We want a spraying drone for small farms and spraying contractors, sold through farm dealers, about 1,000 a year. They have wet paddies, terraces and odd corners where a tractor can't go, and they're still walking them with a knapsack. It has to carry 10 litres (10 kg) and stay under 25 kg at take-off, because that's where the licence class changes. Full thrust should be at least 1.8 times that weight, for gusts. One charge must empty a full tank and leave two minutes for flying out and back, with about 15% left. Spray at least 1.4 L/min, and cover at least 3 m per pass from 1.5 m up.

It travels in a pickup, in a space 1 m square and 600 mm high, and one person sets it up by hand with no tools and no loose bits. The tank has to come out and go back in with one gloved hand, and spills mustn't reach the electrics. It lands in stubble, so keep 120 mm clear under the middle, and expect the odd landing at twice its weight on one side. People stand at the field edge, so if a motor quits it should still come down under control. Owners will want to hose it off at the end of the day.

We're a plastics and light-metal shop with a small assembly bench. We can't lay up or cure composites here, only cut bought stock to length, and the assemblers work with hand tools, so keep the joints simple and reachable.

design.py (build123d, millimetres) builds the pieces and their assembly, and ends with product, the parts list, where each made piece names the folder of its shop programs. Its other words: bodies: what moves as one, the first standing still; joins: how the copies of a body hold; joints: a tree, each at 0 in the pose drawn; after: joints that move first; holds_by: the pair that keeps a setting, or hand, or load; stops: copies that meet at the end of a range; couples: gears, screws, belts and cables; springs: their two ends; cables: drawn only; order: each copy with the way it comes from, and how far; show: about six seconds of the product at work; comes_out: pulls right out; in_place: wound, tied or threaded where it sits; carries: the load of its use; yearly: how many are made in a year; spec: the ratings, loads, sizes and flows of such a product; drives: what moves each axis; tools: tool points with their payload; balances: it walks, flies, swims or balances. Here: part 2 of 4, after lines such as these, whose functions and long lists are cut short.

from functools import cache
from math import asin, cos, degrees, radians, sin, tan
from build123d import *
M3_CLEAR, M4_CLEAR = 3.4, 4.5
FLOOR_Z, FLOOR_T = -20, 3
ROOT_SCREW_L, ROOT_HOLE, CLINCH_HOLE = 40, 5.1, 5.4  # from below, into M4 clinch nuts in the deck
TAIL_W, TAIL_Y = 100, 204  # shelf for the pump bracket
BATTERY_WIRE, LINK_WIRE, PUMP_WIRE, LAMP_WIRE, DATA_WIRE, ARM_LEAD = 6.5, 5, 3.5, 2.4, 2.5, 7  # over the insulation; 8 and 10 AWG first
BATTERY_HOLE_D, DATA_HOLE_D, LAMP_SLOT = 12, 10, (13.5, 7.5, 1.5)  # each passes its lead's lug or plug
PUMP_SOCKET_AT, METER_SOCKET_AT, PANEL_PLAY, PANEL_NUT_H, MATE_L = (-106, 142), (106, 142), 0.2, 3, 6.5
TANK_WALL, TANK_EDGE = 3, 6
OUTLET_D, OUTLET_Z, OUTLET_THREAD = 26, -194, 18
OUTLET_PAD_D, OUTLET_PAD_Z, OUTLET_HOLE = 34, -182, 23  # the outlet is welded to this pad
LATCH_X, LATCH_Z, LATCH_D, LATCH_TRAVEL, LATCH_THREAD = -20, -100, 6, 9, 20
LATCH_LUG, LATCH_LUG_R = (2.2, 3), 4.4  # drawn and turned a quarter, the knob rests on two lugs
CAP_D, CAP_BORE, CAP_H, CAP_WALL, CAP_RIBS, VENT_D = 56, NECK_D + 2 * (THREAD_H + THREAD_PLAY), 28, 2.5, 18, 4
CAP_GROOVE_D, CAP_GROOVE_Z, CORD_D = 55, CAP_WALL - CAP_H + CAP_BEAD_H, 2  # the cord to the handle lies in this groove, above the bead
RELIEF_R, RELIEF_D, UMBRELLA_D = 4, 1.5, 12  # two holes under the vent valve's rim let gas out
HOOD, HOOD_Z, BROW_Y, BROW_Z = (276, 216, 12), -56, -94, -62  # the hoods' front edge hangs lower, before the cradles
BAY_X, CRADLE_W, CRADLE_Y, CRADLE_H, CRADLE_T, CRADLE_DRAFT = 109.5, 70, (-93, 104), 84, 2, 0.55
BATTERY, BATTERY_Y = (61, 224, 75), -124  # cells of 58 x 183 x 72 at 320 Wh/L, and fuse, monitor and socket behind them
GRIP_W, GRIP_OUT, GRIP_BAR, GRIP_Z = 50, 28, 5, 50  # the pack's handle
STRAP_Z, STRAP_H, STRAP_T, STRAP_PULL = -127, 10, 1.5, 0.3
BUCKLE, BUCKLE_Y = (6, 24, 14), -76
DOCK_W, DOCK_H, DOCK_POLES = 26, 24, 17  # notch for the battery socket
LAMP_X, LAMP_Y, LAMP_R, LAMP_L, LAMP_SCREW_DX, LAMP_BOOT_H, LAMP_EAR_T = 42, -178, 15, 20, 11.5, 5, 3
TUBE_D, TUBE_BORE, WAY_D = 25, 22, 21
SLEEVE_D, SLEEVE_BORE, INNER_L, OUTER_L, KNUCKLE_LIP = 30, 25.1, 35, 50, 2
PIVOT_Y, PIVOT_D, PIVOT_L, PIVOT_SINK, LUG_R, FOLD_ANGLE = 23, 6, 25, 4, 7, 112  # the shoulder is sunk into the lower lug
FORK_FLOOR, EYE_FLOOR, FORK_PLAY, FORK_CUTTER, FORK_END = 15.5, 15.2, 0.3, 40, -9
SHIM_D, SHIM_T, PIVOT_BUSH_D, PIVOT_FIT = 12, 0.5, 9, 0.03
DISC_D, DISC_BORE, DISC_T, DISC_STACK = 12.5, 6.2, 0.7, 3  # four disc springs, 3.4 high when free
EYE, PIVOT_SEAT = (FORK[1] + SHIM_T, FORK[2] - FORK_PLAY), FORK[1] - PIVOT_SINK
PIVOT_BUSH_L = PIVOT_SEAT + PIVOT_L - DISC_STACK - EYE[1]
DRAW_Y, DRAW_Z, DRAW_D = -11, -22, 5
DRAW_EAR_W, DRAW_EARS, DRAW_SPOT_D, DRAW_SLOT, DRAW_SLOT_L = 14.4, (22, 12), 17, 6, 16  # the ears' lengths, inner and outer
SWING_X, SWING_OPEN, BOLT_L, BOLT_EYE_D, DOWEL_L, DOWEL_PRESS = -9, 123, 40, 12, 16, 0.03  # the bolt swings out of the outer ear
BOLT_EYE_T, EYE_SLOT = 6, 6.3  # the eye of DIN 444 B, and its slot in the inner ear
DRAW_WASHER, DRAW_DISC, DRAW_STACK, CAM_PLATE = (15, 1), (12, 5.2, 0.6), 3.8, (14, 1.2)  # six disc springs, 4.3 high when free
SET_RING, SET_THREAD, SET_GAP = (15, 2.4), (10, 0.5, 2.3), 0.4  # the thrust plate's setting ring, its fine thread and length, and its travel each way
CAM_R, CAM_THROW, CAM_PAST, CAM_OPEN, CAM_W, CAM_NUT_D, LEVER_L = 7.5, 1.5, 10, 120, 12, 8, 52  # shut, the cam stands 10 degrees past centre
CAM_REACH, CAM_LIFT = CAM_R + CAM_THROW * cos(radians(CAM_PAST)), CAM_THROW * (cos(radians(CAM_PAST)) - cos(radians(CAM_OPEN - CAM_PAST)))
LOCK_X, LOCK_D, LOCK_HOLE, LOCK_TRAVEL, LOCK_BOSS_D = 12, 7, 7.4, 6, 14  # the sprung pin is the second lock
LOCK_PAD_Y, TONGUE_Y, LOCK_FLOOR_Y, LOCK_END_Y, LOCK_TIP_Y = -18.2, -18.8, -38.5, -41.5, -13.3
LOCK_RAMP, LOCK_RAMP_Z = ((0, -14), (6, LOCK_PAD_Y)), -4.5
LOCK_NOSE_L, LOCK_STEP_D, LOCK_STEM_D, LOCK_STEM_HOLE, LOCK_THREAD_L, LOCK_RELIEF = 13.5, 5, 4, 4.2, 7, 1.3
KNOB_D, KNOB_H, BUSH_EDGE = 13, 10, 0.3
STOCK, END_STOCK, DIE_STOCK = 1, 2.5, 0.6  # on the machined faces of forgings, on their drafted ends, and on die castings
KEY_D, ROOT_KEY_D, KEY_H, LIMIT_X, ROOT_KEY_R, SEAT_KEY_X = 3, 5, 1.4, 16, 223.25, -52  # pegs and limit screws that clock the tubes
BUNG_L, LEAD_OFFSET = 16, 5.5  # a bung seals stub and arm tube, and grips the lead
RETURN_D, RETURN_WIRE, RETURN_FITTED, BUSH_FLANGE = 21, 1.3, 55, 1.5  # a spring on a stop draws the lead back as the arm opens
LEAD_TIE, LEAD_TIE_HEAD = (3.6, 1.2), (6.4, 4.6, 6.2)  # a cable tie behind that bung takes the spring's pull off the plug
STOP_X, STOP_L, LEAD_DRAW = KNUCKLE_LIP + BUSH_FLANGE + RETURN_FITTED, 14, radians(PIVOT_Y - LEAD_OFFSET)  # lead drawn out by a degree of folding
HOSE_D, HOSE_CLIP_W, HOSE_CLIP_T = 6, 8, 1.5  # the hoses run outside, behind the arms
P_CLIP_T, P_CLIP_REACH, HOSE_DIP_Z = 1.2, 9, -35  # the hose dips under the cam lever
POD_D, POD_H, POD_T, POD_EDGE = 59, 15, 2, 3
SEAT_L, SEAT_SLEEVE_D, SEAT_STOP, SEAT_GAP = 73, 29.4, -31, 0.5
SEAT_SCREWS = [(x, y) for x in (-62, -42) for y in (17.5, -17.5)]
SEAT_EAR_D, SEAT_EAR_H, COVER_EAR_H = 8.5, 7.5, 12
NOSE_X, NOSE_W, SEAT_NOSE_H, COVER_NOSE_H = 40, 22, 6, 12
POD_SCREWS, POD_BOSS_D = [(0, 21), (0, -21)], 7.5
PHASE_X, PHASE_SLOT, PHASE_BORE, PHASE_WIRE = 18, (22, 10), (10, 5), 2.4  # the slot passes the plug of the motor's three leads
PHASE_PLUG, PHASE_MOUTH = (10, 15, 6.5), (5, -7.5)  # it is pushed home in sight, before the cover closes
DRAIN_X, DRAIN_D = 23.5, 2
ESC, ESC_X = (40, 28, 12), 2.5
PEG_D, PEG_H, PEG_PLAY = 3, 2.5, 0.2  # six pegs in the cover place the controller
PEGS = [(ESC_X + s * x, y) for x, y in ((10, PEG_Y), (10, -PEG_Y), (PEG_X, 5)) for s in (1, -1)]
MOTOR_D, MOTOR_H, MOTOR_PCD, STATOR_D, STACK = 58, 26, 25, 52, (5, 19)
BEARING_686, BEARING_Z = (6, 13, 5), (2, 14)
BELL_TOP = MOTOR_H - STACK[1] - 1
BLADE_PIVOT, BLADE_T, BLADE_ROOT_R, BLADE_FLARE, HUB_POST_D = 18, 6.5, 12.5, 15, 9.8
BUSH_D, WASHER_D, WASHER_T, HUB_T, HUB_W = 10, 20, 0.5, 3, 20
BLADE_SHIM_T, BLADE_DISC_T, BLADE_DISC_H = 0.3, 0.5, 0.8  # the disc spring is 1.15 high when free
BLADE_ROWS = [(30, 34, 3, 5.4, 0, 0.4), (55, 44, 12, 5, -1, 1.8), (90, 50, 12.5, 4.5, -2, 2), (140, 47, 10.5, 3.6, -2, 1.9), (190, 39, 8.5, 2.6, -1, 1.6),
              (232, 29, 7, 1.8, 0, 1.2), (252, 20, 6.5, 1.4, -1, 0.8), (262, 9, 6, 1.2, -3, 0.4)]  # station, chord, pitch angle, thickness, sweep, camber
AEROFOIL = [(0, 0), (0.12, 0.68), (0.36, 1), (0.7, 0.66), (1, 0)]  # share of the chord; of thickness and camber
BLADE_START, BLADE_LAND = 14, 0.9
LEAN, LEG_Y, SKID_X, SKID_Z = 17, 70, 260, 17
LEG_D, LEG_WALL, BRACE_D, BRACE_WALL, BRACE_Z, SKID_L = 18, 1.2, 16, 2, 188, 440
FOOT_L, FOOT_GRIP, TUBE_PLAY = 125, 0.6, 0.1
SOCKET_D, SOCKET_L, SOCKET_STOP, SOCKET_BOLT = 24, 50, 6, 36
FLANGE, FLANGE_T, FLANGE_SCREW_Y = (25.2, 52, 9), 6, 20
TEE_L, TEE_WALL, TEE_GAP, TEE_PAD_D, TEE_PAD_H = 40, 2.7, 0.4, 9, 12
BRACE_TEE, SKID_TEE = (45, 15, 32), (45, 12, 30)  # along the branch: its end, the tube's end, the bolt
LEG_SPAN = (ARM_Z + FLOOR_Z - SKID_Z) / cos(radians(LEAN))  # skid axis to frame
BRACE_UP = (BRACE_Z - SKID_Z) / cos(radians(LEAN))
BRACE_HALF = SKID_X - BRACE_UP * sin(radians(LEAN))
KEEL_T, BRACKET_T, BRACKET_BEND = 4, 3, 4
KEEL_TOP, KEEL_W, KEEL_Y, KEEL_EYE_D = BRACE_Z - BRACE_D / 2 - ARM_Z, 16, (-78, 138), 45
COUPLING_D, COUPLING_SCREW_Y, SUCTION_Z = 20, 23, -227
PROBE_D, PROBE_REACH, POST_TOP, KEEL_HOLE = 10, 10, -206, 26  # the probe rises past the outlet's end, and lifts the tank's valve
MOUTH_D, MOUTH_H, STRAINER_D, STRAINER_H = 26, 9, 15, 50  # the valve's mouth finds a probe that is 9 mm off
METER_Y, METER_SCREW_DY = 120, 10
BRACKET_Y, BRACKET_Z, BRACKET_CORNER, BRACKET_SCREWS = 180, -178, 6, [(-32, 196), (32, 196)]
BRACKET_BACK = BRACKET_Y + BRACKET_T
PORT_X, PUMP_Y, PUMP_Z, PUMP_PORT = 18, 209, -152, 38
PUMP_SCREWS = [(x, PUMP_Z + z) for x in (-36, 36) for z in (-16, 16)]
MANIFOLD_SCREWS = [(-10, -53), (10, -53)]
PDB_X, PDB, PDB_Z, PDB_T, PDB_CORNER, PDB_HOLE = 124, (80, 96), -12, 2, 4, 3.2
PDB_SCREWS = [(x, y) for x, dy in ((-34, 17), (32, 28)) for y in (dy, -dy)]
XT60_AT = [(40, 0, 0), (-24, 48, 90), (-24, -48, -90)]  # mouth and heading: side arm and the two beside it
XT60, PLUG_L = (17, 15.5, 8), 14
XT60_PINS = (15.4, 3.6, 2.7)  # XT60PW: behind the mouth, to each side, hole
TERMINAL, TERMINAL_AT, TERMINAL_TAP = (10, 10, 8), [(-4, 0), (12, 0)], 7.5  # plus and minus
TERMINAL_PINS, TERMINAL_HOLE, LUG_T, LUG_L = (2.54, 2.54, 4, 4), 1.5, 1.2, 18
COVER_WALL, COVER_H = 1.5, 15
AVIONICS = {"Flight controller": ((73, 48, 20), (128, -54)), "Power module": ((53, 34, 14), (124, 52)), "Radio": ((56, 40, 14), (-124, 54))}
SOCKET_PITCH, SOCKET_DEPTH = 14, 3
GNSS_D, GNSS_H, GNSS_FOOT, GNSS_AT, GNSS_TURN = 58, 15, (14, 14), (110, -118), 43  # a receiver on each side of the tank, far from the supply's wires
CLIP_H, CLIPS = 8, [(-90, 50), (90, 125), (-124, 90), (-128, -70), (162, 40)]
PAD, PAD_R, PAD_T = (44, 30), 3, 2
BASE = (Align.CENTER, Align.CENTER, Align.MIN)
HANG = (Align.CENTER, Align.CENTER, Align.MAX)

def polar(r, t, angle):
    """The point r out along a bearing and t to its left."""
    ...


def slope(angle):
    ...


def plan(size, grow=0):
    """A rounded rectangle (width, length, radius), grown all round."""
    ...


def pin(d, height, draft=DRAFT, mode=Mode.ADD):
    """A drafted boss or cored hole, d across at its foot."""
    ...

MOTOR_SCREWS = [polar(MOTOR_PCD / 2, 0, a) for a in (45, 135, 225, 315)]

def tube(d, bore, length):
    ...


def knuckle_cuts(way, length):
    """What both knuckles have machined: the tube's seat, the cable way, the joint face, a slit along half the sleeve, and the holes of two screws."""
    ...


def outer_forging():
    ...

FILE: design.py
@cache
def make_outer_knuckle():
    """On the arm tube: an eye that turns in the fork, an ear that the eye bolt swings into, and the hole that the lock pin drops into."""
    with BuildPart() as knuckle:
        add(outer_forging())
        add(knuckle_cuts(1, OUTER_L), mode=Mode.SUBTRACT)
        for z, depth in ((EYE[1], 4), (EYE[0], -4)):
            with BuildSketch(Plane.XY.offset(z)):
                with Locations((0, EYE_FLOOR)):
                    Rectangle(OUTER_L, 3 * LUG_R, align=(Align.CENTER, Align.MIN))
            extrude(amount=depth, mode=Mode.SUBTRACT)
        with Locations((0, PIVOT_Y)):
            Cylinder((PIVOT_D + PIVOT_FIT) / 2, 30, mode=Mode.SUBTRACT)
        with BuildSketch(Plane.XY.offset(LOCK_RAMP_Z)):  # this ramp lifts the lock pin as the arm closes
            Polygon(LOCK_RAMP[0], (0, LOCK_PAD_Y), LOCK_RAMP[1], align=None)
        extrude(amount=SLEEVE_D, mode=Mode.SUBTRACT)
        with Locations(Location((LOCK_X, 0, 0), (90, 0, 0))):
            Cylinder(LOCK_HOLE / 2, 20, align=BASE, mode=Mode.SUBTRACT)
        for x, depth, width, end in ((0, DRAW_EARS[1], DRAW_SLOT, DRAW_D / 2), (DRAW_EARS[1], END_STOCK, DRAW_SPOT_D, DRAW_SPOT_D / 2)):  # the bolt's slot, and the washer's seat
            with BuildSketch(Plane.YZ.offset(x)):
                with Locations((DRAW_Y + end - DRAW_EAR_W, DRAW_Z)):
                    SlotOverall(2 * DRAW_EAR_W, width)
            extrude(amount=depth, mode=Mode.SUBTRACT)
    return knuckle.part


def bush(d, bore, length):
    with BuildPart() as piece:
        add(tube(d, bore, length))
        chamfer([e for e in piece.edges().filter_by(GeomType.CIRCLE) if e.radius > bore / 2 + 0.1], BUSH_EDGE)
    return piece.part


@cache
def make_pivot_bush():
    """Slides in the upper lug and passes the disc springs' 1,200 N to the eye: 1.4 to 2.8 N m of friction keep the arm where it is put."""
    return bush(PIVOT_BUSH_D - PIVOT_FIT, PIVOT_D + PIVOT_FIT, PIVOT_BUSH_L)


# Along the lock pin from its tip: nose, stop step, stem, M3 thread
LOCK_STEP_END = LOCK_TIP_Y - LOCK_FLOOR_Y - LOCK_TRAVEL
LOCK_STEM_END = LOCK_TIP_Y - LOCK_END_Y
LOCK_OUTLINE = [(LOCK_D / 2 - 1.02, 0), (LOCK_D / 2 - 0.02, 1), (LOCK_D / 2 - 0.02, LOCK_NOSE_L), (LOCK_STEP_D / 2, LOCK_NOSE_L), (LOCK_STEP_D / 2, LOCK_STEP_END),
                (LOCK_STEM_D / 2, LOCK_STEP_END), (LOCK_STEM_D / 2, LOCK_STEM_END), (1.15, LOCK_STEM_END), (1.15, LOCK_STEM_END + LOCK_RELIEF),
                (1.5, LOCK_STEM_END + LOCK_RELIEF), (1.5, LOCK_STEM_END + LOCK_THREAD_L - 0.4), (1.1, LOCK_STEM_END + LOCK_THREAD_L)]
KNOB_OUTLINE = [(3.7, 0), (4, 0.3), (4, 4), (KNOB_D / 2 - 0.5, 4), (KNOB_D / 2, 4.5), (KNOB_D / 2, KNOB_H - 1), (KNOB_D / 2 - 1, KNOB_H)]
SPRING_D, SPRING_WIRE, SPRING_FITTED = 6.6, 0.6, LOCK_TIP_Y - LOCK_FLOOR_Y - LOCK_NOSE_L


@cache
def make_lock_pin():
    with BuildPart() as lock:
        with BuildSketch(Plane.XZ):
            Polygon((0, 0), *LOCK_OUTLINE, (0, LOCK_OUTLINE[-1][1]), align=None)
        revolve(axis=Axis.Z)
    return lock.part


@cache
def make_lock_spring():
    return tube(SPRING_D, SPRING_D - 2 * SPRING_WIRE, SPRING_FITTED)


@cache
def make_lead_spring():
    return tube(RETURN_D, RETURN_D - 2 * RETURN_WIRE, RETURN_FITTED)


@cache
def make_lock_knob():
    """Its knurl is not drawn"""
    with BuildPart() as knob:
        with BuildSketch(Plane.XZ):
            Polygon((1.5, 0), *KNOB_OUTLINE, (1.5, KNOB_H), align=None)
        revolve(axis=Axis.Z)
    return knob.part


def seat_body(inset, nose_h):
    """Pod and nose of a motor seat or its cover, above the split at z = 0."""
    with BuildPart() as pod:
        pin(POD_D - 2 * inset, POD_H - inset, 2)
        fillet(pod.edges().group_by(Axis.Z)[-1], POD_EDGE - inset)
    with BuildPart() as nose:
        with BuildSketch():
            with Locations((NOSE_X - inset, 0)):
                RectangleRounded(24, NOSE_W - 2 * inset, 5 - inset, align=(Align.MAX, Align.CENTER))
        extrude(amount=nose_h - inset, taper=1.8)
        fillet(nose.edges().group_by(Axis.Z)[-1], POD_T + 0.6 - inset)
    with BuildPart() as body:
        add([pod.part, nose.part])
    return body.part


def seat_shell(nose_h, ear_h, gap):
    with BuildPart() as shell:
        with BuildSketch(Plane.YZ.offset(-POD_D / 2 + 6)):
            Circle(SEAT_SLEEVE_D / 2)
        extrude(amount=POD_D / 2 - 6 - SEAT_L)
        with BuildSketch():
            Rectangle(2 * SEAT_L, POD_D)
        extrude(amount=POD_H, taper=2, mode=Mode.INTERSECT)
        with BuildSketch():
            for x, y in SEAT_SCREWS:
                with Locations((x, y)):
                    Circle(SEAT_EAR_D / 2)
                with Locations((x, y * 0.75)):
                    Rectangle(SEAT_EAR_D - 3, abs(y) / 2)
        extrude(amount=ear_h, taper=2)
        add(seat_body(0, nose_h))
        add(seat_body(POD_T, nose_h), mode=Mode.SUBTRACT)
        with Locations(*[Location((x, y, POD_H - POD_T), (180, 0, 0)) for x, y in POD_SCREWS]):
            pin(POD_BOSS_D + 1, POD_H - POD_T, 2.5)
        with BuildSketch(Plane.YZ.offset(SEAT_STOP)):
            Circle(TUBE_D / 2)
        extrude(amount=-SEAT_L, mode=Mode.SUBTRACT)
        with Locations((SEAT_STOP, 0, 0)):
            Cylinder(WAY_D / 2, 16, rotation=(0, 90, 0), mode=Mode.SUBTRACT)  # the tube stops on this lip
        if gap:
            with Locations((SEAT_STOP - 2, 0, 0)):
                Box(SEAT_L, POD_D, gap, align=(Align.MAX, Align.CENTER, Align.MIN), mode=Mode.SUBTRACT)  # lets the screws draw the sleeve tight
    return shell.part


@cache
def seat_casting():
    with BuildPart() as seat:
        add(seat_shell(SEAT_NOSE_H, SEAT_EAR_H, SEAT_GAP))
        with BuildSketch(Plane.XY.offset(POD_H - POD_T)):
            with Locations((PHASE_X, 0)):
                SlotOverall(*PHASE_SLOT, rotation=90)
            with Locations(*MOTOR_SCREWS):
                Circle(M3_CLEAR / 2)
        extrude(amount=POD_T, mode=Mode.SUBTRACT)
        with Locations(Location((SEAT_KEY_X, 0, TUBE_D / 2 + 1), (180, 0, 0))):
            pin(KEY_D + 0.1, KEY_H + 1, 3)
    return seat.part


@cache
def make_motor_seat():
    with BuildPart() as seat:
        add(seat_casting())
        with Locations(*SEAT_SCREWS):
            Cylinder(M3_CLEAR / 2, SEAT_EAR_H, align=BASE, mode=Mode.SUBTRACT)
        with Locations(*POD_SCREWS):
            Cylinder(1.5, POD_H, align=BASE, mode=Mode.SUBTRACT)
    return seat.part


@cache
def cover_casting():
    with BuildPart() as cover:
        add(seat_shell(COVER_NOSE_H, COVER_EAR_H, 0))
        with Locations(*[Location((x, y, POD_H - POD_T), (180, 0, 0)) for x, y in PEGS]):
            pin(PEG_D, PEG_H, 5)
    return cover.part


@cache
def make_seat_cover():
    """Closes the seat from below, and passes the speed controller's 7 W to the downwash."""
    with BuildPart() as cover:
        add(cover_casting())
        with Locations(*SEAT_SCREWS):
            Cylinder(1.5, COVER_EAR_H, align=BASE, mode=Mode.SUBTRACT)
        with Locations(*POD_SCREWS):
            Cylinder(M3_CLEAR / 2, POD_H, align=BASE, mode=Mode.SUBTRACT)
        with Locations((DRAIN_X, 0, POD_H)):
            Cylinder(DRAIN_D / 2, POD_T, align=HANG, mode=Mode.SUBTRACT)
    return cover.part


# ---------------------------------------------------------------- propeller

def blade_edges(hand):
    """For each section: station, leading edge (y, z), trailing edge (y, z), camber, edge land, and the thickness over the land."""
    half = BLADE_ROOT_R / cos(radians(BLADE_FLARE)) + BLADE_START * slope(BLADE_FLARE)
    rows = [(BLADE_START, (hand * half, 0), (-hand * half, 0), 0, BLADE_T, 0)]
    for x, chord, angle, thick, sweep, camber in BLADE_ROWS:
        rise = chord / 2 * slope(angle)
        rows.append((x, (hand * (sweep + chord / 2), 0.7 * rise), (hand * (sweep - chord / 2), -1.3 * rise), camber, BLADE_LAND, thick - BLADE_LAND))
    return rows


def arch(x, lead, trail, crown, lift=0):
    """A curve from the leading to the trailing edge, lifted as a whole and crowned."""
    lead, trail = Vector(x, *lead), Vector(x, *trail)
    return Edge.make_spline([lead + (trail - lead) * t + Vector(0, 0, lift + crown * h) for t, h in AEROFOIL], parameters=[t for t, h in AEROFOIL])


def aerofoil(x, lead, trail, camber, land, thick):
    back, face = (arch(x, lead, trail, camber + side * thick / 2, side * land / 2) for side in (1, -1))
    return Face(Wire([back, Edge.make_line(back @ 1, face @ 1), face, Edge.make_line(face @ 0, back @ 0)]))


def blade(hand):
    """Blades are weighed and paired to 0.1 g, and each rotor is balanced on its motor."""
    rows = blade_edges(hand)
    half, heel = abs(rows[0][1][0]), polar(BLADE_ROOT_R, 0, 90 + BLADE_FLARE)
    with BuildPart() as piece:
        with BuildSketch():  # the root's flanks meet the hub post a quarter turn each way
            with BuildLine():
                Polyline(heel, (BLADE_START, half), (BLADE_START, -half), (heel[0], -heel[1]))
                ThreePointArc(heel, (-BLADE_ROOT_R, 0), (heel[0], -heel[1]))
            make_face()
            Circle(BUSH_D / 2 + 0.1, mode=Mode.SUBTRACT)
        extrude(amount=BLADE_T / 2, both=True)
        loft([aerofoil(*row) for row in rows])
    return piece.part


@cache
def make_blade_ccw():
    return blade(1)


@cache
def make_blade_cw():
    return blade(-1)


BLADE_Z, SHIM_Z = WASHER_T + BLADE_T / 2, BLADE_T + 2 * WASHER_T
BUSH_L, BUSH_BORE = SHIM_Z + BLADE_SHIM_T + BLADE_DISC_H, 4.1


@cache
def make_blade_bush():
    """The screw seats hard on this bush, and a disc spring alone presses the two PTFE washers."""
    return bush(BUSH_D, BUSH_BORE, BUSH_L)


@cache
def make_hub_plate():
    with BuildPart() as plate:
        with BuildSketch():
            SlotCenterToCenter(2 * BLADE_PIVOT, HUB_W)
            Circle(3.1, mode=Mode.SUBTRACT)
            with Locations((BLADE_PIVOT, 0), (-BLADE_PIVOT, 0)):
                Circle(2.15, mode=Mode.SUBTRACT)
        extrude(amount=HUB_T)
    return plate.part


# ---------------------------------------------------------------- landing gear

FLANGE_PLANE = Plane(Rot(0, LEAN, 0))  # the frame's underside, seen from a leg
SOCKET_PAD = 12.8


@cache
def socket_casting():
    """The leg's axis is z; the flange lies against the frame."""
    with BuildPart() as socket:
        with BuildSketch(Plane.XY.offset(6)):
            RectangleRounded(*FLANGE)
        extrude(amount=-20, taper=1)
        split(bisect_by=FLANGE_PLANE.offset(-FLANGE_T))
        with Locations(Location((0, 0, 6), (180, 0, 0))):
            pin(SOCKET_D + 0.4, SOCKET_L + 6, 0.8)
        with BuildSketch(Plane.XY.offset(6)):
            RectangleRounded(9, 2 * SOCKET_PAD + 1.2, 1.5)
        extrude(amount=-SOCKET_BOLT - 12, taper=0.8)
        split(bisect_by=FLANGE_PLANE, keep=Keep.BOTTOM)
        with Locations((0, 0, -SOCKET_L)):
            pin(LEG_D - 0.4, SOCKET_L - SOCKET_STOP - DIE_STOCK, 1.3, Mode.SUBTRACT)
        with Locations((0, 0, -SOCKET_STOP - DIE_STOCK)):
            pin(13.5, 14, 3, Mode.SUBTRACT)
    return socket.part


@cache
def make_leg_socket():
    with BuildPart() as socket:
        add(socket_casting())
        with Locations((0, 0, -SOCKET_STOP)):
            Cylinder((LEG_D + TUBE_PLAY) / 2, SOCKET_L, align=HANG, mode=Mode.SUBTRACT)
        with Locations((0, 0, -SOCKET_L)):
            Cone((LEG_D + TUBE_PLAY) / 2 + 0.5, LEG_D / 2 - 0.45, 1, align=BASE, mode=Mode.SUBTRACT)
        with Locations((0, 0, -SOCKET_BOLT)):
            Cylinder(1.6, 40, rotation=(90, 0, 0), mode=Mode.SUBTRACT)
        with Locations(FLANGE_PLANE), Locations((0, FLANGE_SCREW_Y), (0, -FLANGE_SCREW_Y)):
            Cylinder(2, FLANGE_T, align=HANG, mode=Mode.SUBTRACT)
    return socket.part


def tee_half(d, angle, branch):
    """Half of a sleeve along x with a branch for a tube of diameter d; a bolt through each tube draws two halves tight."""
    end, stop, bolt = branch
    across = Plane((0, 0, 0), x_dir=(0, 0, 1), z_dir=(*polar(1, 0, angle), 0))
    with BuildPart() as half:
        Cylinder(LEG_D / 2 + TEE_WALL, TEE_L + 2, rotation=(0, 90, 0))
        with Locations(across):
            Cylinder(d / 2 + TEE_WALL - 0.3, end + 1, align=BASE)
        with BuildSketch(Plane.XY.offset(TEE_GAP / 2)):
            Rectangle(TEE_L, 2 * LEG_D)
            Rectangle(end, 1.5 * d, rotation=angle, align=(Align.MIN, Align.CENTER))
        extrude(amount=LEG_D, taper=1, mode=Mode.INTERSECT)
        with Locations(*[(*p, TEE_GAP / 2) for p in ((0, 0), polar(bolt, 0, angle))]):
            pin(TEE_PAD_D, TEE_PAD_H - TEE_GAP / 2, 2)
        Cylinder(LEG_D / 2, 2 * TEE_L, rotation=(0, 90, 0), mode=Mode.SUBTRACT)
        with Locations(across.offset(stop)):
            Cylinder(d / 2, end, align=BASE, mode=Mode.SUBTRACT)
        with Locations(across):
            Cylinder(d / 2 - 1.3, end, align=BASE, mode=Mode.SUBTRACT)
        with Locations((0, 0), polar(bolt, 0, angle)):
            pin(M3_CLEAR + 0.2, TEE_PAD_H, 1, Mode.SUBTRACT)
    return half.part


@cache
def make_brace_tee_left():
    return tee_half(BRACE_D, 90 + LEAN, BRACE_TEE)


@cache
def make_brace_tee_right():
    return tee_half(BRACE_D, 90 - LEAN, BRACE_TEE)


@cache
def make_skid_tee_half():
    return tee_half(LEG_D, 90, SKID_TEE)


# Bolt holes as (distance from the tube's first end, direction)
LEG_L, BRACE_L = LEG_SPAN - SOCKET_STOP - SKID_TEE[1], 2 * (BRACE_HALF - BRACE_TEE[1])
LEG_HOLES = [(SKID_TEE[2] - SKID_TEE[1], (1, 0, 0)), (BRACE_UP - SKID_TEE[1], (0, 1, 0)), (LEG_SPAN - SOCKET_BOLT - SKID_TEE[1], (0, 1, 0))]
BRACE_HOLES = [(BRACE_TEE[2] - BRACE_TEE[1], (0, 1, 0)), (BRACE_L / 2, (1, 0, 0)), (BRACE_L - BRACE_TEE[2] + BRACE_TEE[1], (0, 1, 0))]
SKID_HOLES = [(SKID_L / 2 + y, (1, 0, 0)) for y in (-LEG_Y, LEG_Y)]


def drilled_tube(d, wall, length, holes):
    with BuildPart() as piece:
        add(tube(d, d - 2 * wall, length))
        with Locations(*[Plane((0, 0, z), z_dir=way) for z, way in holes]):
            Cylinder(1.6, 2 * d, mode=Mode.SUBTRACT)
    return piece.part


@cache
def make_leg():
    return drilled_tube(LEG_D, LEG_WALL, LEG_L, LEG_HOLES)


@cache
def make_brace():
    return drilled_tube(BRACE_D, BRACE_WALL, BRACE_L, BRACE_HOLES)


@cache
def make_skid():
    return drilled_tube(LEG_D, LEG_WALL, SKID_L, SKID_HOLES)


@cache
def make_skid_sleeve():
    return tube(2 * SKID_Z, LEG_D - FOOT_GRIP, FOOT_L)


# ---------------------------------------------------------------- sheet pieces and board

KEEL_SCREWS = [(0, y) for y in (-LEG_Y, LEG_Y, -COUPLING_SCREW_Y, COUPLING_SCREW_Y, METER_Y - METER_SCREW_DY, METER_Y + METER_SCREW_DY)]


@cache
def make_keel():
    """Joins the two braces and carries the tank's coupling and the flow meter."""
    with BuildPart() as keel:
        with BuildSketch() as outline:
            with Locations((0, sum(KEEL_Y) / 2)):
                SlotOverall(KEEL_Y[1] - KEEL_Y[0], KEEL_W, rotation=90)
            SlotOverall(KEEL_EYE_D + 16, KEEL_EYE_D, rotation=90)
            fillet([v for v in outline.vertices() if abs(abs(v.X) - KEEL_W / 2) < 0.01 and abs(v.Y) < 40], 8)
            Circle(KEEL_HOLE / 2, mode=Mode.SUBTRACT)
            with Locations(*KEEL_SCREWS):
                Circle(M3_CLEAR / 2, mode=Mode.SUBTRACT)
        extrude(amount=KEEL_T)
    return keel.part


BRACKET_HOLES = [(M4_CLEAR, PUMP_SCREWS), (M3_CLEAR, MANIFOLD_SCREWS), (12.2, [(LATCH_X, LATCH_Z)]), (30, [(PORT_X + 6, LATCH_Z)]), (34, [(0, PUMP_Z)])]


@cache
def make_pump_bracket():
    """Hangs from the frame's tail, behind the tank"""
    with BuildPart() as bracket:
        with BuildSketch(Plane.YZ) as side:
            Polygon((BRACKET_Y, BRACKET_Z), (BRACKET_BACK, BRACKET_Z), (BRACKET_BACK, FLOOR_Z - BRACKET_T), (TAIL_Y, FLOOR_Z - BRACKET_T), (TAIL_Y, FLOOR_Z), (BRACKET_Y, FLOOR_Z), align=None)
            for corner, r in (((BRACKET_Y, FLOOR_Z), BRACKET_BEND + BRACKET_T), ((BRACKET_BACK, FLOOR_Z - BRACKET_T), BRACKET_BEND)):
                fillet(side.vertices().sort_by_distance(corner)[0], r)
        extrude(amount=TAIL_W / 2, both=True)
        fillet([e for e in bracket.edges() if abs(e.length - BRACKET_T) < 0.01 and (e.center().Z < BRACKET_Z + 0.1 or e.center().Y > TAIL_Y - 0.1)], BRACKET_CORNER)
        with BuildSketch(Plane.XZ.offset(-BRACKET_BACK)):
            for d, places in BRACKET_HOLES:
                with Locations(*places):
                    Circle(d / 2)
        extrude(amount=BRACKET_T, mode=Mode.SUBTRACT)
        with Locations(*[(x, y, FLOOR_Z) for x, y in BRACKET_SCREWS]):
            Cylinder(CLINCH_HOLE / 2, BRACKET_T, align=HANG, mode=Mode.SUBTRACT)
    return bracket.part


@cache
def make_distribution_board():
    with BuildPart() as board:
        with BuildSketch():
            RectangleRounded(*PDB, PDB_CORNER)
            with Locations(*PDB_SCREWS):
                Circle(PDB_HOLE / 2, mode=Mode.SUBTRACT)
            back, side, d = XT60_PINS
            with Locations(*[Location((x, y, 0), heading) for x, y, heading in XT60_AT]), Locations((-back, side), (-back, -side)):
                Circle(d / 2, mode=Mode.SUBTRACT)
            with Locations(*TERMINAL_AT), GridLocations(*TERMINAL_PINS):
                Circle(TERMINAL_HOLE / 2, mode=Mode.SUBTRACT)
        extrude(amount=PDB_T)
    return board.part


# ---------------------------------------------------------------- standard parts

def key_socket(across, top, depth):
    with BuildPart() as socket:
        with BuildSketch(Plane.XY.offset(top)):
            RegularPolygon(across / 2, 6, major_radius=False)
        extrude(amount=-depth)
    return socket.part


@cache
def make_button_screw(d, length):
    """ISO 7380"""
    head, k = 1.9 * d, 0.55 * d
    with BuildPart() as screw:
        with BuildSketch(Plane.XZ):
            with BuildLine():
                Polyline((0.39 * d, k), (0, k), (0, -length), (0.39 * d, -length), (d / 2, 0.12 * d - length), (d / 2, 0), (head / 2, 0), (head / 2, 0.15 * k))
                RadiusArc((head / 2, 0.15 * k), (0.39 * d, k), -1.1 * d)
            make_face()
        revolve(axis=Axis.Z)
        add(key_socket({3: 2, 4: 2.5, 5: 3}[d], k, 0.6 * k), mode=Mode.SUBTRACT)
    return screw.part


@cache
def make_root_screw():
    """ISO 7380-2, M4 x 40: its flange spreads the load on the nylon."""
    with BuildPart() as screw:
        add(make_button_screw(4, ROOT_SCREW_L))
        Cylinder(4.7, 0.8, align=BASE)
    return screw.part


@cache
def make_cap_screw(d, length):
    """ISO 4762"""
    with BuildPart() as screw:
        Cylinder(0.75 * d + 0.5, d, align=BASE)
        Cylinder(d / 2, length, align=HANG)
        chamfer(screw.edges().group_by(Axis.Z)[0] + screw.edges().group_by(Axis.Z)[-1], 0.1 * d)
        add(key_socket(2.5, d, 0.55 * d), mode=Mode.SUBTRACT)
    return screw.part


@cache
def make_tapping_screw(d, length):
    head, k = 1.89 * d, 0.83 * d
    with BuildPart() as screw:
        with BuildSketch(Plane.XZ):
            Polygon((0, k), (0, -length), (0.1 * d, -length), (d / 2, 0.8 * d - length), (d / 2, 0), (head / 2, 0), (head / 2, 0.58 * k), (0.33 * head, k), align=None)
        revolve(axis=Axis.Z)
        with Locations((0, 0, k)), PolarLocations(0, 2, angular_range=180):
            Box(d, 0.25 * d, 0.5 * k, align=HANG, mode=Mode.SUBTRACT)
    return screw.part


@cache
def make_nut(d, across, height, collar=0):
    with BuildPart() as nut:
        with BuildSketch():
            RegularPolygon(across / 2, 6, major_radius=False)
        extrude(amount=height)
        Cylinder(0.47 * across, height + collar, align=BASE)
        Cylinder(d / 2, height + collar, align=BASE, mode=Mode.SUBTRACT)
    return nut.part


@cache
def make_clinch_nut():
    with BuildPart() as nut:
        Cylinder(3.95, 2, align=BASE)
        Cylinder(CLINCH_HOLE / 2, 0.9, align=HANG)
        Cylinder(2, 6, mode=Mode.SUBTRACT)
    return nut.part


@cache
def make_pivot_screw():
    """ISO 7379, 6 x 25, M5; its shoulder seats on z = 0."""
    top = PIVOT_L + 4.5
    with BuildPart() as screw:
        with BuildSketch(Plane.XZ):
            Polygon((0, top), (0, -9.5), (2, -9.5), (2.5, -9), (2.5, -2.4), (1.93, -2.4), (1.93, 0), (2.82, 0), (PIVOT_D / 2, 0.18), (PIVOT_D / 2, PIVOT_L), (5, PIVOT_L), (5, top - 0.4), (4.6, top), align=None)
        revolve(axis=Axis.Z)
        add(key_socket(3, top, 2.4), mode=Mode.SUBTRACT)
    return screw.part


@cache
def make_pivot_shim():
    return tube(SHIM_D, PIVOT_D + 0.1, SHIM_T)


def disc_stack(ends, middle, pack, height):
    """Two packs of nested disc springs, as squeezed; they bear on the radius ends, and on each other at the radius middle."""
    cone, waist = height / 2 - pack, middle + (0.3 if ends > middle else -0.3)
    with BuildPart() as stack:
        with BuildSketch(Plane.XZ):
            Polygon((ends, 0), (middle, cone), (middle, height - cone), (ends, height), (ends, height - pack), (waist, height / 2), (ends, pack), align=None)
        revolve(axis=Axis.Z)
    return stack.part


@cache
def make_pivot_spring():
    """Two nested pairs of DIN 2093 discs."""
    return disc_stack(DISC_BORE / 2, DISC_D / 2, 2 * DISC_T, DISC_STACK)


# Along the eye bolt, from its pin
WASHER_X = DRAW_EARS[1] - SWING_X
RING_X = WASHER_X + DRAW_WASHER[1] + DRAW_STACK
PLATE_X = RING_X + SET_RING[1] + SET_GAP
CAM_X = PLATE_X + CAM_PLATE[1] + CAM_REACH


@cache
def make_eye_bolt():
    """DIN 444 B, M5 x 40; it lies along x."""
    with BuildPart() as bolt:
        with Locations(Rot(0, 90, 0)):
            Cylinder(DRAW_D / 2, BOLT_L, align=BASE)
        chamfer(bolt.edges().group_by(Axis.X)[-1], 0.5)
        Cylinder(BOLT_EYE_D / 2, BOLT_EYE_T)
        Cylinder(DRAW_D / 2 + 0.03, BOLT_EYE_T, mode=Mode.SUBTRACT)
    return bolt.part


@cache
def make_dowel():
    """ISO 2338"""
    with BuildPart() as dowel:
        Cylinder(DRAW_D / 2, DOWEL_L, align=BASE)
        chamfer(dowel.edges().filter_by(GeomType.CIRCLE), 0.5)
    return dowel.part


@cache
def make_bolt_washer(d, thickness):
    return tube(d, DRAW_D + 0.3, thickness)


@cache
def make_clamp_spring():
    """Two packs of three discs."""
    return disc_stack(DRAW_DISC[0] / 2, DRAW_DISC[1] / 2, 3 * DRAW_DISC[2], DRAW_STACK)


@cache
def make_cam_ring():
    """Bears on the discs. It is turned on the thrust plate until the shut lever squeezes them, and set with thread locker. Its knurl is not drawn"""
    return tube(SET_RING[0], SET_THREAD[0], SET_RING[1])


@cache
def make_cam_plate():
    """The cam bears on its flange, and its threaded neck carries the setting ring."""
    with BuildPart() as plate:
        Cylinder(CAM_PLATE[0] / 2, CAM_PLATE[1], align=BASE)
        Cylinder(SET_THREAD[0] / 2, SET_THREAD[2], align=HANG)
        Hole((DRAW_D + 0.3) / 2)
    return plate.part


@cache
def make_cam_nut():
    """The lever's axle; it is screwed on to the nearest whole turn, so that the handle lies under the arm, and set with thread locker."""
    with BuildPart() as nut:
        Cylinder(CAM_NUT_D / 2, CAM_W)
        Cylinder(DRAW_D / 2, 2 * CAM_NUT_D, rotation=(0, 90, 0), mode=Mode.SUBTRACT)
    return nut.part

@cache
def make_cam_lever():
    """Shut, its heel lies on the plate and its handle points to +y; open, the end of its slot meets the bolt."""
    centre = Vector(polar(CAM_THROW, 0, 180 + CAM_PAST))
    with BuildPart() as lever:
        with BuildSketch() as outline:
            Polygon((-CAM_REACH, centre.Y), centre + polar(CAM_R, 0, 30), (-3.5, 14), (-3, LEVER_L), (-6, LEVER_L), (-CAM_REACH, CAM_R), align=None)
            fillet(outline.vertices().group_by(Axis.Y)[-1], 1.4)
            with Locations(centre):
                Circle(CAM_R)
            Circle(CAM_NUT_D / 2 + 0.03, mode=Mode.SUBTRACT)
        extrude(amount=CAM_W / 2, both=True)
        with BuildSketch():
            for angle, width in ((0, DRAW_D + 2), (CAM_OPEN, DRAW_D)):
                with Locations(Rot(0, 0, angle)):
                    Rectangle(2 * CAM_R, width, align=(Align.MAX, Align.CENTER))
            Polygon((0, 0), *[polar(2 * CAM_R, 0, 180 + share * CAM_OPEN) for share in (0, 0.5, 1)], align=None)
        extrude(amount=DRAW_D / 2 + 0.2, both=True, mode=Mode.SUBTRACT)
    return lever.part


@cache
def make_blade_washer(thickness):
    return tube(WASHER_D, BUSH_D + 0.2, thickness)


@cache
def make_blade_spring():
    """DIN 2093 C 20, as fitted. Over the stack's tolerance of 0.23 it gives 110 to 260 N, and 0.1 to 0.25 N m of friction."""
    inner, outer = BUSH_D / 2 + 0.1, WASHER_D / 2
    with BuildPart() as disc:
        with BuildSketch(Plane.XZ):
            Polygon((outer, 0), (outer, BLADE_DISC_T), (inner, BLADE_DISC_H), (inner, BLADE_DISC_H - BLADE_DISC_T), align=None)
        revolve(axis=Axis.Z)
    return disc.part


@cache
def make_grommet(hole, wire):
    """Slit on one side, so that it goes round a finished lead; the slit is not drawn"""
    with BuildPart() as grommet:
        Cylinder(hole / 2 + 2, 2, align=BASE)
        fillet(grommet.edges().group_by(Axis.Z)[-1], 1)
        with Locations((0, 0, -FLOOR_T)):
            Cone(hole / 2 - 0.5, hole / 2 + 0.8, 2.5, align=HANG)
        Cylinder(hole / 2, FLOOR_T, align=HANG)
        Cylinder(wire / 2, 12, mode=Mode.SUBTRACT)
    return grommet.part


@cache
def make_lead_bung():
    """Slit on one side, so that it goes round a finished lead; the tube squeezes it shut. The slit is not drawn"""
    with BuildPart() as bung:
        Cylinder(TUBE_BORE / 2 + 0.2, BUNG_L, align=BASE)
        chamfer(bung.edges().group_by(Axis.Z)[0], 1)
        with Locations((LEAD_OFFSET, 0)):
            Cylinder(ARM_LEAD / 2, BUNG_L, align=BASE, mode=Mode.SUBTRACT)
    return bung.part


@cache
def make_lead_tie():
    """Drawn tight round the lead, with its tail cut flush; its head bears on the bung at z = 0."""
    r, (width, thickness), head = ARM_LEAD / 2, LEAD_TIE, LEAD_TIE_HEAD
    with BuildPart() as tie:
        with BuildSketch(Plane.XY.offset(-head[2] / 2)):
            Circle(r + thickness)
            Rectangle(r + thickness, r + thickness, align=Align.MAX)
            Circle(r, mode=Mode.SUBTRACT)
        extrude(amount=width / 2, both=True)
        with Locations((-r - thickness / 2, -r - head[1] / 2)):
            Box(*head, align=HANG)
    return tie.part


@cache
def make_lead_stop():
    """Two halves clamp the lead, and slide in the arm tube; they are drawn as one"""
    with BuildPart() as stop:
        Cylinder(TUBE_BORE / 2 - 0.25, STOP_L / 2, align=BASE)
        chamfer(stop.edges().group_by(Axis.Z)[-1], 1)
        Cylinder(ARM_LEAD / 2 + 3, STOP_L, align=BASE)
        Cylinder(ARM_LEAD / 2, STOP_L, align=BASE, mode=Mode.SUBTRACT)
    return stop.part


@cache
def make_panel_socket(size):
    """Its flange seals on the floor's top at z = 0, and its mouth is below; the insert is not drawn"""
    mate, panel, flange, _, front, tail = size[:6]
    with BuildPart() as socket:
        with Locations((0, 0, -front)):
            Cylinder(panel / 2, front + tail, align=BASE)
            Cylinder(mate / 2, MATE_L + 1, align=BASE, mode=Mode.SUBTRACT)
        Cylinder(flange / 2, 3, align=BASE)
    return socket.part


@cache
def make_panel_plug(size):
    """Moulded on its lead; its knurled ring seats on the socket at z = 0."""
    mate, (d, length) = size[0], size[6:]
    with BuildPart() as plug:
        with BuildSketch(Plane.XZ):
            Polygon((0, MATE_L), (0, -length), (PUMP_WIRE / 2 + 1, -length), (d / 2 - 1, -0.7 * length), (d / 2 - 1, -7), (d / 2, -7), (d / 2, 0), (mate / 2, 0), (mate / 2, MATE_L), align=None)
        revolve(axis=Axis.Z)
    return plug.part


@cache
def make_hose_clip(reach):
    """Snaps on a tube along z, and holds the hose that far off on +x."""
    with BuildPart() as clip:
        with BuildSketch():
            Circle(TUBE_D / 2 + HOSE_CLIP_T)
            Rectangle(reach, 4, align=(Align.MIN, Align.CENTER))
            with Locations((reach, 0)):
                Circle(HOSE_D / 2 + HOSE_CLIP_T)
                Circle(HOSE_D / 2, mode=Mode.SUBTRACT)
                Rectangle(HOSE_D, 0.7 * HOSE_D, align=(Align.MIN, Align.CENTER), mode=Mode.SUBTRACT)
            Circle(TUBE_D / 2, mode=Mode.SUBTRACT)
            Rectangle(TUBE_D, 0.85 * TUBE_D, align=(Align.MAX, Align.CENTER), mode=Mode.SUBTRACT)
        extrude(amount=HOSE_CLIP_W / 2, both=True)
    return clip.part


@cache
def make_p_clip():
    """Its legs lie on z = 0 round the screw; the hose runs along y."""
    r = HOSE_D / 2 + P_CLIP_T
    with BuildPart() as clip:
        with BuildSketch(Plane.XZ):
            with Locations((-HOSE_CLIP_W / 2, 0)):
                Rectangle(P_CLIP_REACH + HOSE_CLIP_W / 2, 2 * P_CLIP_T, align=Align.MIN)
            with Locations((P_CLIP_REACH, r + 0.1)):
                Circle(r)
                Circle(HOSE_D / 2, mode=Mode.SUBTRACT)
        extrude(amount=HOSE_CLIP_W / 2, both=True)
        Cylinder(M3_CLEAR / 2, 2 * P_CLIP_T, align=BASE, mode=Mode.SUBTRACT)
    return clip.part


@cache
def make_terminal():
    """Stands on the board at z = 0; its sixteen square pins cut into the plating, and are drawn round"""
    with BuildPart() as terminal:
        Box(*TERMINAL, align=BASE)
        with GridLocations(*TERMINAL_PINS):
            Cylinder(TERMINAL_HOLE / 2 + 0.02, 3.5, align=HANG)
        with Locations((0, 0, TERMINAL[2])):
            Cylinder(2.5, TERMINAL_TAP, align=HANG, mode=Mode.SUBTRACT)
    return terminal.part


@cache
def make_terminal_cover():
    """Pushed over terminal, lugs and screw, on silicone grease; the wires leave along +x."""
    with BuildPart() as cover:
        Box(TERMINAL[0] + 2 * COVER_WALL, TERMINAL[1] + 2 * COVER_WALL, COVER_H, align=BASE)
        fillet(cover.edges().filter_by(Axis.Z), COVER_WALL)
        Box(TERMINAL[0] - 0.1, TERMINAL[1] - 0.1, COVER_H - COVER_WALL, align=BASE, mode=Mode.SUBTRACT)
        Box(TERMINAL[0], 0.8 * BATTERY_WIRE, TERMINAL[2] + 2 * LUG_T, align=(Align.MIN, Align.CENTER, Align.MIN), mode=Mode.SUBTRACT)
    return cover.part


@cache
def make_lug(wire):
    """Its palm lies on z = 0, and the wire leaves the sleeved barrel along +x."""
    with BuildPart() as lug:
        with BuildSketch():
            Circle(4.75)
            Rectangle(LUG_L / 2, 0.8 * wire, align=(Align.MIN, Align.CENTER))
            Circle(2.65, mode=Mode.SUBTRACT)
        extrude(amount=LUG_T)
        with BuildSketch(Plane.YZ.offset(LUG_L)):
            with Locations((0, wire / 2 + 0.3)):
                Circle(wire / 2 + 0.25)
        extrude(amount=-11)
    return lug.part


@cache
def make_fold_bush():
    """Lines a knuckle's cable way from the joint face at z = 0; its flange lies inside the tube."""
    bore, neck, flange = WAY_D / 2 - 1.3, WAY_D / 2 - 0.12, TUBE_BORE / 2 - 0.1
    with BuildPart() as bush:
        with BuildSketch(Plane.XZ):
            Polygon((bore + 0.6, 0.1), (neck, 0.1), (neck, KNUCKLE_LIP), (flange, KNUCKLE_LIP), (flange, KNUCKLE_LIP + BUSH_FLANGE), (bore, KNUCKLE_LIP + BUSH_FLANGE), (bore, 0.7), align=None)
        revolve(axis=Axis.Z)
    return bush.part


@cache
def make_phase_grommet():
    """Slit, so that it goes round the leads once their plug is through, and filled with silicone; the slit is not drawn"""
    with BuildPart() as grommet:
        for grow, height in ((2, -1), (-0.1, POD_T - 0.1)):
            with BuildSketch():
                SlotOverall(*(size + grow for size in PHASE_SLOT), rotation=90)
            extrude(amount=height)
        with BuildSketch():
            SlotOverall(*PHASE_BORE, rotation=90)
        extrude(amount=POD_T, both=True, mode=Mode.SUBTRACT)
    return grommet.part


@cache
def make_vent_valve():
    """Its duckbill lets air in; its rim lies on the cap at z = 0, and lifts at 15 mbar, which is more than the tank's head when it lies on its side"""
    r, rim = VENT_D / 2, UMBRELLA_D / 2
    with BuildPart() as valve:
        with BuildSketch(Plane.XZ):
            Polygon((1, 1.2), (r + 0.6, 1.2), (rim, 0.4), (rim, 0), (r, 0), (r, -CAP_WALL), (r + 0.5, -CAP_WALL), (r - 0.2, -CAP_WALL - 1.5), (0.8, -9), (0, -9), (0, -8), (1, -CAP_WALL), align=None)
        revolve(axis=Axis.Z)
    return valve.part


@cache
def make_cap_cord():
    """Tied as a loose noose, in which the cap turns; its run to the tank's handle is not drawn"""
    with BuildPart() as cord:
        add(tube(CAP_GROOVE_D + 2 * CORD_D, CAP_GROOVE_D, CORD_D))
        fillet([e for e in cord.edges().filter_by(GeomType.CIRCLE) if e.radius > CAP_GROOVE_D / 2 + 0.1], CORD_D / 2 - 0.1)
    return cord.part


@cache
def make_skid_plug():
    """Its head lies on the tube's end at z = 0; three fins grip the bore."""
    bore = LEG_D / 2 - LEG_WALL
    with BuildPart() as plug:
        Cylinder(LEG_D / 2, 3, align=BASE)
        fillet(plug.edges().group_by(Axis.Z)[-1], 2.5)
        Cylinder(bore - 1.2, 12, align=HANG)
        with Locations(*[(0, 0, -z) for z in (4, 7, 10)]):
            Cylinder(bore + 0.02, 1)
        Cylinder(bore - 2.6, 12, align=HANG, mode=Mode.SUBTRACT)
    return plug.part


@cache
def make_cable_clip():
    with BuildPart() as clip:
        with BuildSketch(Plane.XZ):
            Rectangle(2, CLIP_H - 2, align=(Align.CENTER, Align.MIN))
            with Locations((0, CLIP_H)):
                Circle(2.7)
                Circle(1.5, mode=Mode.SUBTRACT)
                Rectangle(1.8, 4, align=(Align.CENTER, Align.MIN), mode=Mode.SUBTRACT)
        extrude(amount=3, both=True)
        Box(11, 14, 1.5, align=BASE)
    return clip.part


@cache
def make_latch_body():
    with BuildPart() as body:
        Cylinder(6, LATCH_THREAD, align=HANG)
        chamfer(body.edges().group_by(Axis.Z)[0], 0.9)
        with BuildSketch():
            RegularPolygon(7, 6, major_radius=False)
        extrude(amount=7)
        Cylinder(LATCH_D / 2 + 0.03, 4 * LATCH_THREAD, mode=Mode.SUBTRACT)
        with Locations((0, 0, 7)), PolarLocations(LATCH_LUG_R, 2):
            Box(*LATCH_LUG, LATCH_TRAVEL + 0.3, align=BASE)
    return body.part


@cache
def make_latch_plunger():
    tip = -LATCH_THREAD - LATCH_TRAVEL
    with BuildPart() as plunger:
        with BuildSketch(Plane.XZ):
            with BuildLine():
                neck = Spline((7.75, 7.3), (11.75, 20.5), tangents=((-0.1, 1), (1, 0.9)))
                rim = ThreePointArc(neck @ 1, (12.5, 22.9), (11.6, 25.5))
                crown = Spline(rim @ 1, (0, 31.3), tangents=((-0.6, 0.5), (-1, 0)))
                Polyline(crown @ 1, (0, tip), (LATCH_D / 2 - 0.5, tip), (LATCH_D / 2, tip + 0.5), (LATCH_D / 2, 7.3), neck @ 0)
            make_face()
        revolve(axis=Axis.Z)
        with Locations((0, 0, 7.3)), PolarLocations(LATCH_LUG_R, 2):  # the lugs stand in these pockets until the pin is drawn
            Box(LATCH_LUG[0] + 0.4, LATCH_LUG[1] + 0.4, LATCH_TRAVEL + 0.5, align=BASE, mode=Mode.SUBTRACT)
    return plunger.part


# ---------------------------------------------------------------- bought units

@cache
def make_motor_base():
    """Mounting face at z = 0, with the tube for two 686 bearings."""
    with BuildPart() as base:
        Cylinder(MOTOR_D / 2 - 0.5, 3, align=BASE)
        Cylinder(15.5, 6, align=BASE)
        Cylinder(8.5, STACK[1], align=BASE)
        Cylinder(5.5, STACK[1], align=BASE, mode=Mode.SUBTRACT)
        with Locations((0, 0, BEARING_Z[0] + BEARING_686[2])):
            Cylinder(BEARING_686[1] / 2, 10, align=HANG, mode=Mode.SUBTRACT)
        with Locations((0, 0, BEARING_Z[1])):
            Cylinder(BEARING_686[1] / 2, 10, align=BASE, mode=Mode.SUBTRACT)
        with Locations(*MOTOR_SCREWS):
            Cylinder(1.5, 6, align=BASE, mode=Mode.SUBTRACT)
        with BuildSketch():
            with PolarLocations(PHASE_X, 4):
                SlotOverall(11, 5, rotation=90)
        extrude(amount=3, mode=Mode.SUBTRACT)
    return base.part


@cache
def make_motor_windings():
    """24 wound teeth"""
    with BuildPart() as stator:
        with BuildSketch(Plane.XY.offset(STACK[0])):
            Circle(STATOR_D / 2)
            Circle(8.5, mode=Mode.SUBTRACT)
            with PolarLocations(STATOR_D / 2 - 4, 24):
                Rectangle(10, 1.2, mode=Mode.SUBTRACT)
        extrude(amount=STACK[1] - STACK[0])
        Cylinder(16, 7, align=BASE, mode=Mode.SUBTRACT)  # clears the base's hub and the screws' tips
    return stator.part


@cache
def make_motor_bearing():
    return tube(BEARING_686[1], BEARING_686[0] + 0.06, BEARING_686[2])


@cache
def make_motor_bell():
    """Magnet ring, vented top, shaft, and the post that spaces the hub plate."""
    r, post, shaft, bore = MOTOR_D / 2, MOTOR_H + BUSH_L, BEARING_686[0] / 2, STATOR_D / 2 + 0.4
    with BuildPart() as bell:
        with BuildSketch(Plane.XZ):
            Polygon((0, 0.5), (4, 0.5), (4, BEARING_Z[0] - 0.05), (shaft, BEARING_Z[0] - 0.05), (shaft, STACK[1] + 0.05), (4, STACK[1] + 0.05), (4, STACK[1] + 1), (bore, STACK[1] + 1), (bore, 3.6),
                    (r, 3.6), (r, 18.4), (r - 0.4, 18.8), (r, 19.2), (r, MOTOR_H - 3), (r - 4, MOTOR_H), (HUB_POST_D / 2, MOTOR_H), (HUB_POST_D / 2, post), (shaft, post), (shaft, post + 4), (0, post + 4), align=None)
        revolve(axis=Axis.Z)
        with Locations((BLADE_PIVOT, 0, MOTOR_H), (-BLADE_PIVOT, 0, MOTOR_H)):
            Cylinder(2, BELL_TOP, align=HANG, mode=Mode.SUBTRACT)
        with BuildSketch(Plane.XY.offset(MOTOR_H)):
            with PolarLocations(19, 3, 55, 105), PolarLocations(0, 1):
                Circle(4.5)
            mirror(about=Plane.XZ)
        extrude(amount=-BELL_TOP, mode=Mode.SUBTRACT)
    return bell.part


def case(size, radius=2):
    with BuildPart() as box:
        with BuildSketch():
            RectangleRounded(size[0], size[1], radius)
        extrude(amount=size[2])
        chamfer(box.edges().group_by(Axis.Z)[-1], 0.8)
    return box.part


@cache
def make_speed_controller():
    """Its aluminium base plate is z = 0; the socket for the motor's plug lies on top."""
    with BuildPart() as controller:
        add(case(ESC))
        with Locations(Location((PHASE_MOUTH[0] - ESC_X, PHASE_MOUTH[1], ESC[2]), (0, 0, 180))):
            add(make_socket(PHASE_PLUG))
    return controller.part


@cache
def make_module(name):
    """A cased avionics unit, with a row of keyed sockets in each side."""
    size = AVIONICS[name][0]
    with BuildPart() as unit:
        add(case(size, 4))
        with Locations((0, 0, CLIP_H - PAD_T)), GridLocations(SOCKET_PITCH, size[1], 3, 2):
            Box(10, 2 * SOCKET_DEPTH, 5, mode=Mode.SUBTRACT)
    return unit.part


@cache
def make_satellite_receiver():
    """Aerial and compass on a short foot."""
    with BuildPart() as receiver:
        with Locations((0, 0, GNSS_FOOT[1])):
            Cylinder(GNSS_D / 2, GNSS_H, align=BASE)
        fillet(receiver.edges().group_by(Axis.Z)[-1], 6)
        Cylinder(GNSS_FOOT[0] / 2, GNSS_FOOT[1], align=BASE)
        add(case((*PAD, 2), PAD_R))
    return receiver.part


@cache
def make_foam_pad():
    with BuildPart() as pad:
        with BuildSketch():
            RectangleRounded(*PAD, PAD_R)
        extrude(amount=PAD_T)
    return pad.part


@cache
def make_socket(size):
    """Right-angled board socket; its mouth is x = 0 and it lies on z = 0."""
    with BuildPart() as socket:
        Box(*size, align=(Align.MAX, Align.CENTER, Align.MIN))
        add(plug_nose(size), mode=Mode.SUBTRACT)
    return socket.part


def plug_nose(size, grip=0):
    with BuildPart() as nose:
        with BuildSketch(Plane.YZ) as outline:
            with Locations((0, size[2] / 2)):
                Rectangle(size[1] - 2 + grip, size[2] - 2 + grip)
            chamfer(outline.vertices().group_by(Axis.X)[0], 2)  # the key
        extrude(amount=-8)
    return nose.part


@cache
def make_plug(size):
    with BuildPart() as plug:
        Box(PLUG_L, *size[1:], align=(Align.MIN, Align.CENTER, Align.MIN))
        chamfer(plug.edges().filter_by(Axis.X), 1)
        add(plug_nose(size, 0.05))
    return plug.part


DOCK_NOSE, DOCK_BACK, DOCK_PLAY, DOCK_LEAD_IN = (20, 12, 10), 22, 0.3, 2  # the shroud centres the pack and takes its shaking; the blades float in it


@cache
def make_battery_socket():
    """Drops into the notch of the cradle's back wall, whose outer face is y = 0; its top is z = 0."""
    with BuildPart() as dock:
        with Locations((0, 0.05, 0)):
            Box(DOCK_W + 8, DOCK_BACK, DOCK_H + 2, align=(Align.CENTER, Align.MIN, Align.MAX))
        with Locations((0, -CRADLE_T - 0.4, 0)):
            Box(DOCK_W + 8, 1.6, DOCK_H + 2, align=(Align.CENTER, Align.MAX, Align.MAX))
        Box(DOCK_W - 1, 2 * CRADLE_T + 2, DOCK_H, align=HANG)
        with Locations((0, -CRADLE_T - 2, -DOCK_H + 1)):
            Box(*DOCK_NOSE, align=(Align.CENTER, Align.MAX, Align.MIN))
        chamfer(dock.edges().group_by(Axis.Y)[0], DOCK_LEAD_IN)
    return dock.part


@cache
def make_battery():
    """Its front face is y = 0, with the handle before it; it slides onto the socket's shroud, and the strap draws it against the flange."""
    with BuildPart() as pack:
        Box(*BATTERY, align=(Align.CENTER, Align.MIN, Align.MIN))
        fillet(pack.edges().filter_by(Axis.Y), 3)
        chamfer(pack.faces().sort_by(Axis.Y)[0].edges(), 1.5)
        chamfer(pack.faces().sort_by(Axis.Y)[-1].edges(), 2.5)
        with Locations((0, BATTERY[1], CRADLE_H - CRADLE_T - DOCK_H + 1 - DOCK_PLAY)):
            Box(DOCK_NOSE[0] + 2 * DOCK_PLAY, DOCK_NOSE[1] + 0.5, DOCK_NOSE[2] + 2 * DOCK_PLAY, align=(Align.CENTER, Align.MAX, Align.MIN), mode=Mode.SUBTRACT)
        with BuildSketch(Plane.XY.offset(GRIP_Z)):
            RectangleRounded(GRIP_W, 2 * GRIP_OUT, 12)
            RectangleRounded(GRIP_W - 2 * GRIP_BAR, 2 * (GRIP_OUT - GRIP_BAR), 12 - GRIP_BAR, mode=Mode.SUBTRACT)
        extrude(amount=GRIP_BAR, both=True)
    return pack.part


@cache
def make_battery_strap():
    """Webbing round the cradle's back and the pack's front, drawn tight by the cam buckle on its outer side."""
    lean = (HOOD_Z - STRAP_Z - STRAP_H) * slope(CRADLE_DRAFT)
    front, back = BATTERY_Y + STRAP_PULL, CRADLE_Y[1] - lean
    with BuildPart() as strap:
        with BuildSketch():
            with Locations((0, (front + back) / 2)):
                RectangleRounded(CRADLE_W - 2 * lean + 2 * STRAP_T, back - front + 2 * STRAP_T, 2 + STRAP_T)
                RectangleRounded(CRADLE_W - 2 * lean, back - front, 2, mode=Mode.SUBTRACT)
        extrude(amount=STRAP_H / 2, both=True)
        with BuildSketch(Plane.YZ.offset(CRADLE_W / 2 + 0.2)):
            with Locations((BUCKLE_Y, 0)):
                RectangleRounded(*BUCKLE[1:], 2)
        extrude(amount=BUCKLE[0])
    return strap.part


@cache
def make_lamp():
    """Half-round housing, screwed on from below; its flat top is z = 0, and the lead's moulded boot fills the slot that its plug has passed."""
    with BuildPart() as lamp:
        Cylinder(LAMP_R, LAMP_L, rotation=(90, 0, 0))
        fillet(lamp.edges().filter_by(GeomType.CIRCLE), 2)
        split(bisect_by=Plane.XY, keep=Keep.BOTTOM)
        with Locations((LAMP_SCREW_DX, 0), (-LAMP_SCREW_DX, 0)):
            Cylinder(M3_CLEAR / 2, LAMP_R, align=HANG, mode=Mode.SUBTRACT)
            with Locations((0, 0, -LAMP_EAR_T)):
                Cylinder(3.25, LAMP_R, align=HANG, mode=Mode.SUBTRACT)
        add(make_lamp_lens(), mode=Mode.SUBTRACT)
        extrude(plan(LAMP_SLOT), amount=LAMP_BOOT_H)
        chamfer(lamp.edges().group_by(Axis.Z)[-1], 0.8)
    return lamp.part


@cache
def make_lamp_lens():
    with BuildPart() as lens:
        with Locations((0, 1 - LAMP_L / 2, -7)):
            Cylinder(4, 3, rotation=(90, 0, 0))
        fillet(lens.edges().group_by(Axis.Y)[0], 1)
    return lens.part


def ports(places, d, bore, length):
    """Push-in collets, each from a point along a direction; with bore, the passage through them instead."""
    with BuildPart() as collets:
        with Locations(*[Plane(at, z_dir=way) for at, way in places]):
            Cylinder((bore or d) / 2, length, align=BASE)
    return collets.part


@cache
def make_tank_outlet():
    """Spin-welded to the tank's pad; its end is z = 0."""
    pad = OUTLET_PAD_Z - OUTLET_Z
    with BuildPart() as boss:
        Cylinder(OUTLET_D / 2, pad, align=BASE)
        with Locations((0, 0, pad)):
            Cylinder(OUTLET_PAD_D / 2 - 1, 2, align=HANG)
            Cylinder(OUTLET_HOLE / 2, TANK_WALL, align=BASE)
        Cylinder(OUTLET_THREAD / 2, pad + TANK_WALL, align=BASE, mode=Mode.SUBTRACT)
    return boss.part


@cache
def make_tank_coupling():
    """Seats on the outlet at z = 0. Its valve and O-ring lie 20 mm up inside the mouth, where no ground reaches them; they and the strainer's mesh are not drawn"""
    bore, mouth, neck, r = PROBE_D / 2 + 0.05, MOUTH_D / 2, OUTLET_THREAD / 2, STRAINER_D / 2
    valve, top = PROBE_REACH + 2, PROBE_REACH + 5 + STRAINER_H
    with BuildPart() as coupling:
        with BuildSketch(Plane.XZ):
            Polygon((mouth, -MOUTH_H), (mouth + 1.5, -MOUTH_H), (mouth + 1.5, 0), (neck, 0), (neck, valve), (r, valve), (r, top), (0, top), (0, top - 2), (r - 1.5, top - 2),
                    (r - 1.5, valve + 3), (3, valve + 3), (3, valve), (bore, valve), (bore, -1), align=None)
        revolve(axis=Axis.Z)
        with Locations((0, 0, valve + 3)), PolarLocations(0, 2, angular_range=180):
            Box(2 * STRAINER_D, 6, STRAINER_H - 3, align=BASE, mode=Mode.SUBTRACT)
    return coupling.part


@cache
def make_coupling_socket():
    """Its flange lies under the keel at z = 0, and the hose leaves aft; it floats 3 mm in the flange, so the well takes the tank's side loads."""
    low, post, top = (z - KEEL_TOP + KEEL_T for z in (SUCTION_Z, POST_TOP, OUTLET_Z + PROBE_REACH))
    with BuildPart() as socket:
        with BuildSketch():
            SlotOverall(2 * COUPLING_SCREW_Y + 10, COUPLING_D + 2, rotation=90)
        extrude(amount=-5)
        Cylinder(COUPLING_D / 2, post, align=BASE)
        Cylinder(PROBE_D / 2, top, align=BASE)
        chamfer(socket.edges().group_by(Axis.Z)[-1], 1.2)
        Cylinder(8, 7 - low, align=HANG)
        fillet(socket.edges().group_by(Axis.Z)[0], 5)
        add(ports([((0, 0, low), (0, 1, 0))], 12, 0, 26))
        add(ports([((0, 0, low), (0, 1, 0))], 12, 6, 26), mode=Mode.SUBTRACT)
        with Locations((0, 0, low - 3)):
            Cylinder(3.2, top - low + 3, align=BASE, mode=Mode.SUBTRACT)
        with Locations((0, COUPLING_SCREW_Y), (0, -COUPLING_SCREW_Y)):
            Cylinder(1.5, 5, align=HANG, mode=Mode.SUBTRACT)
    return socket.part
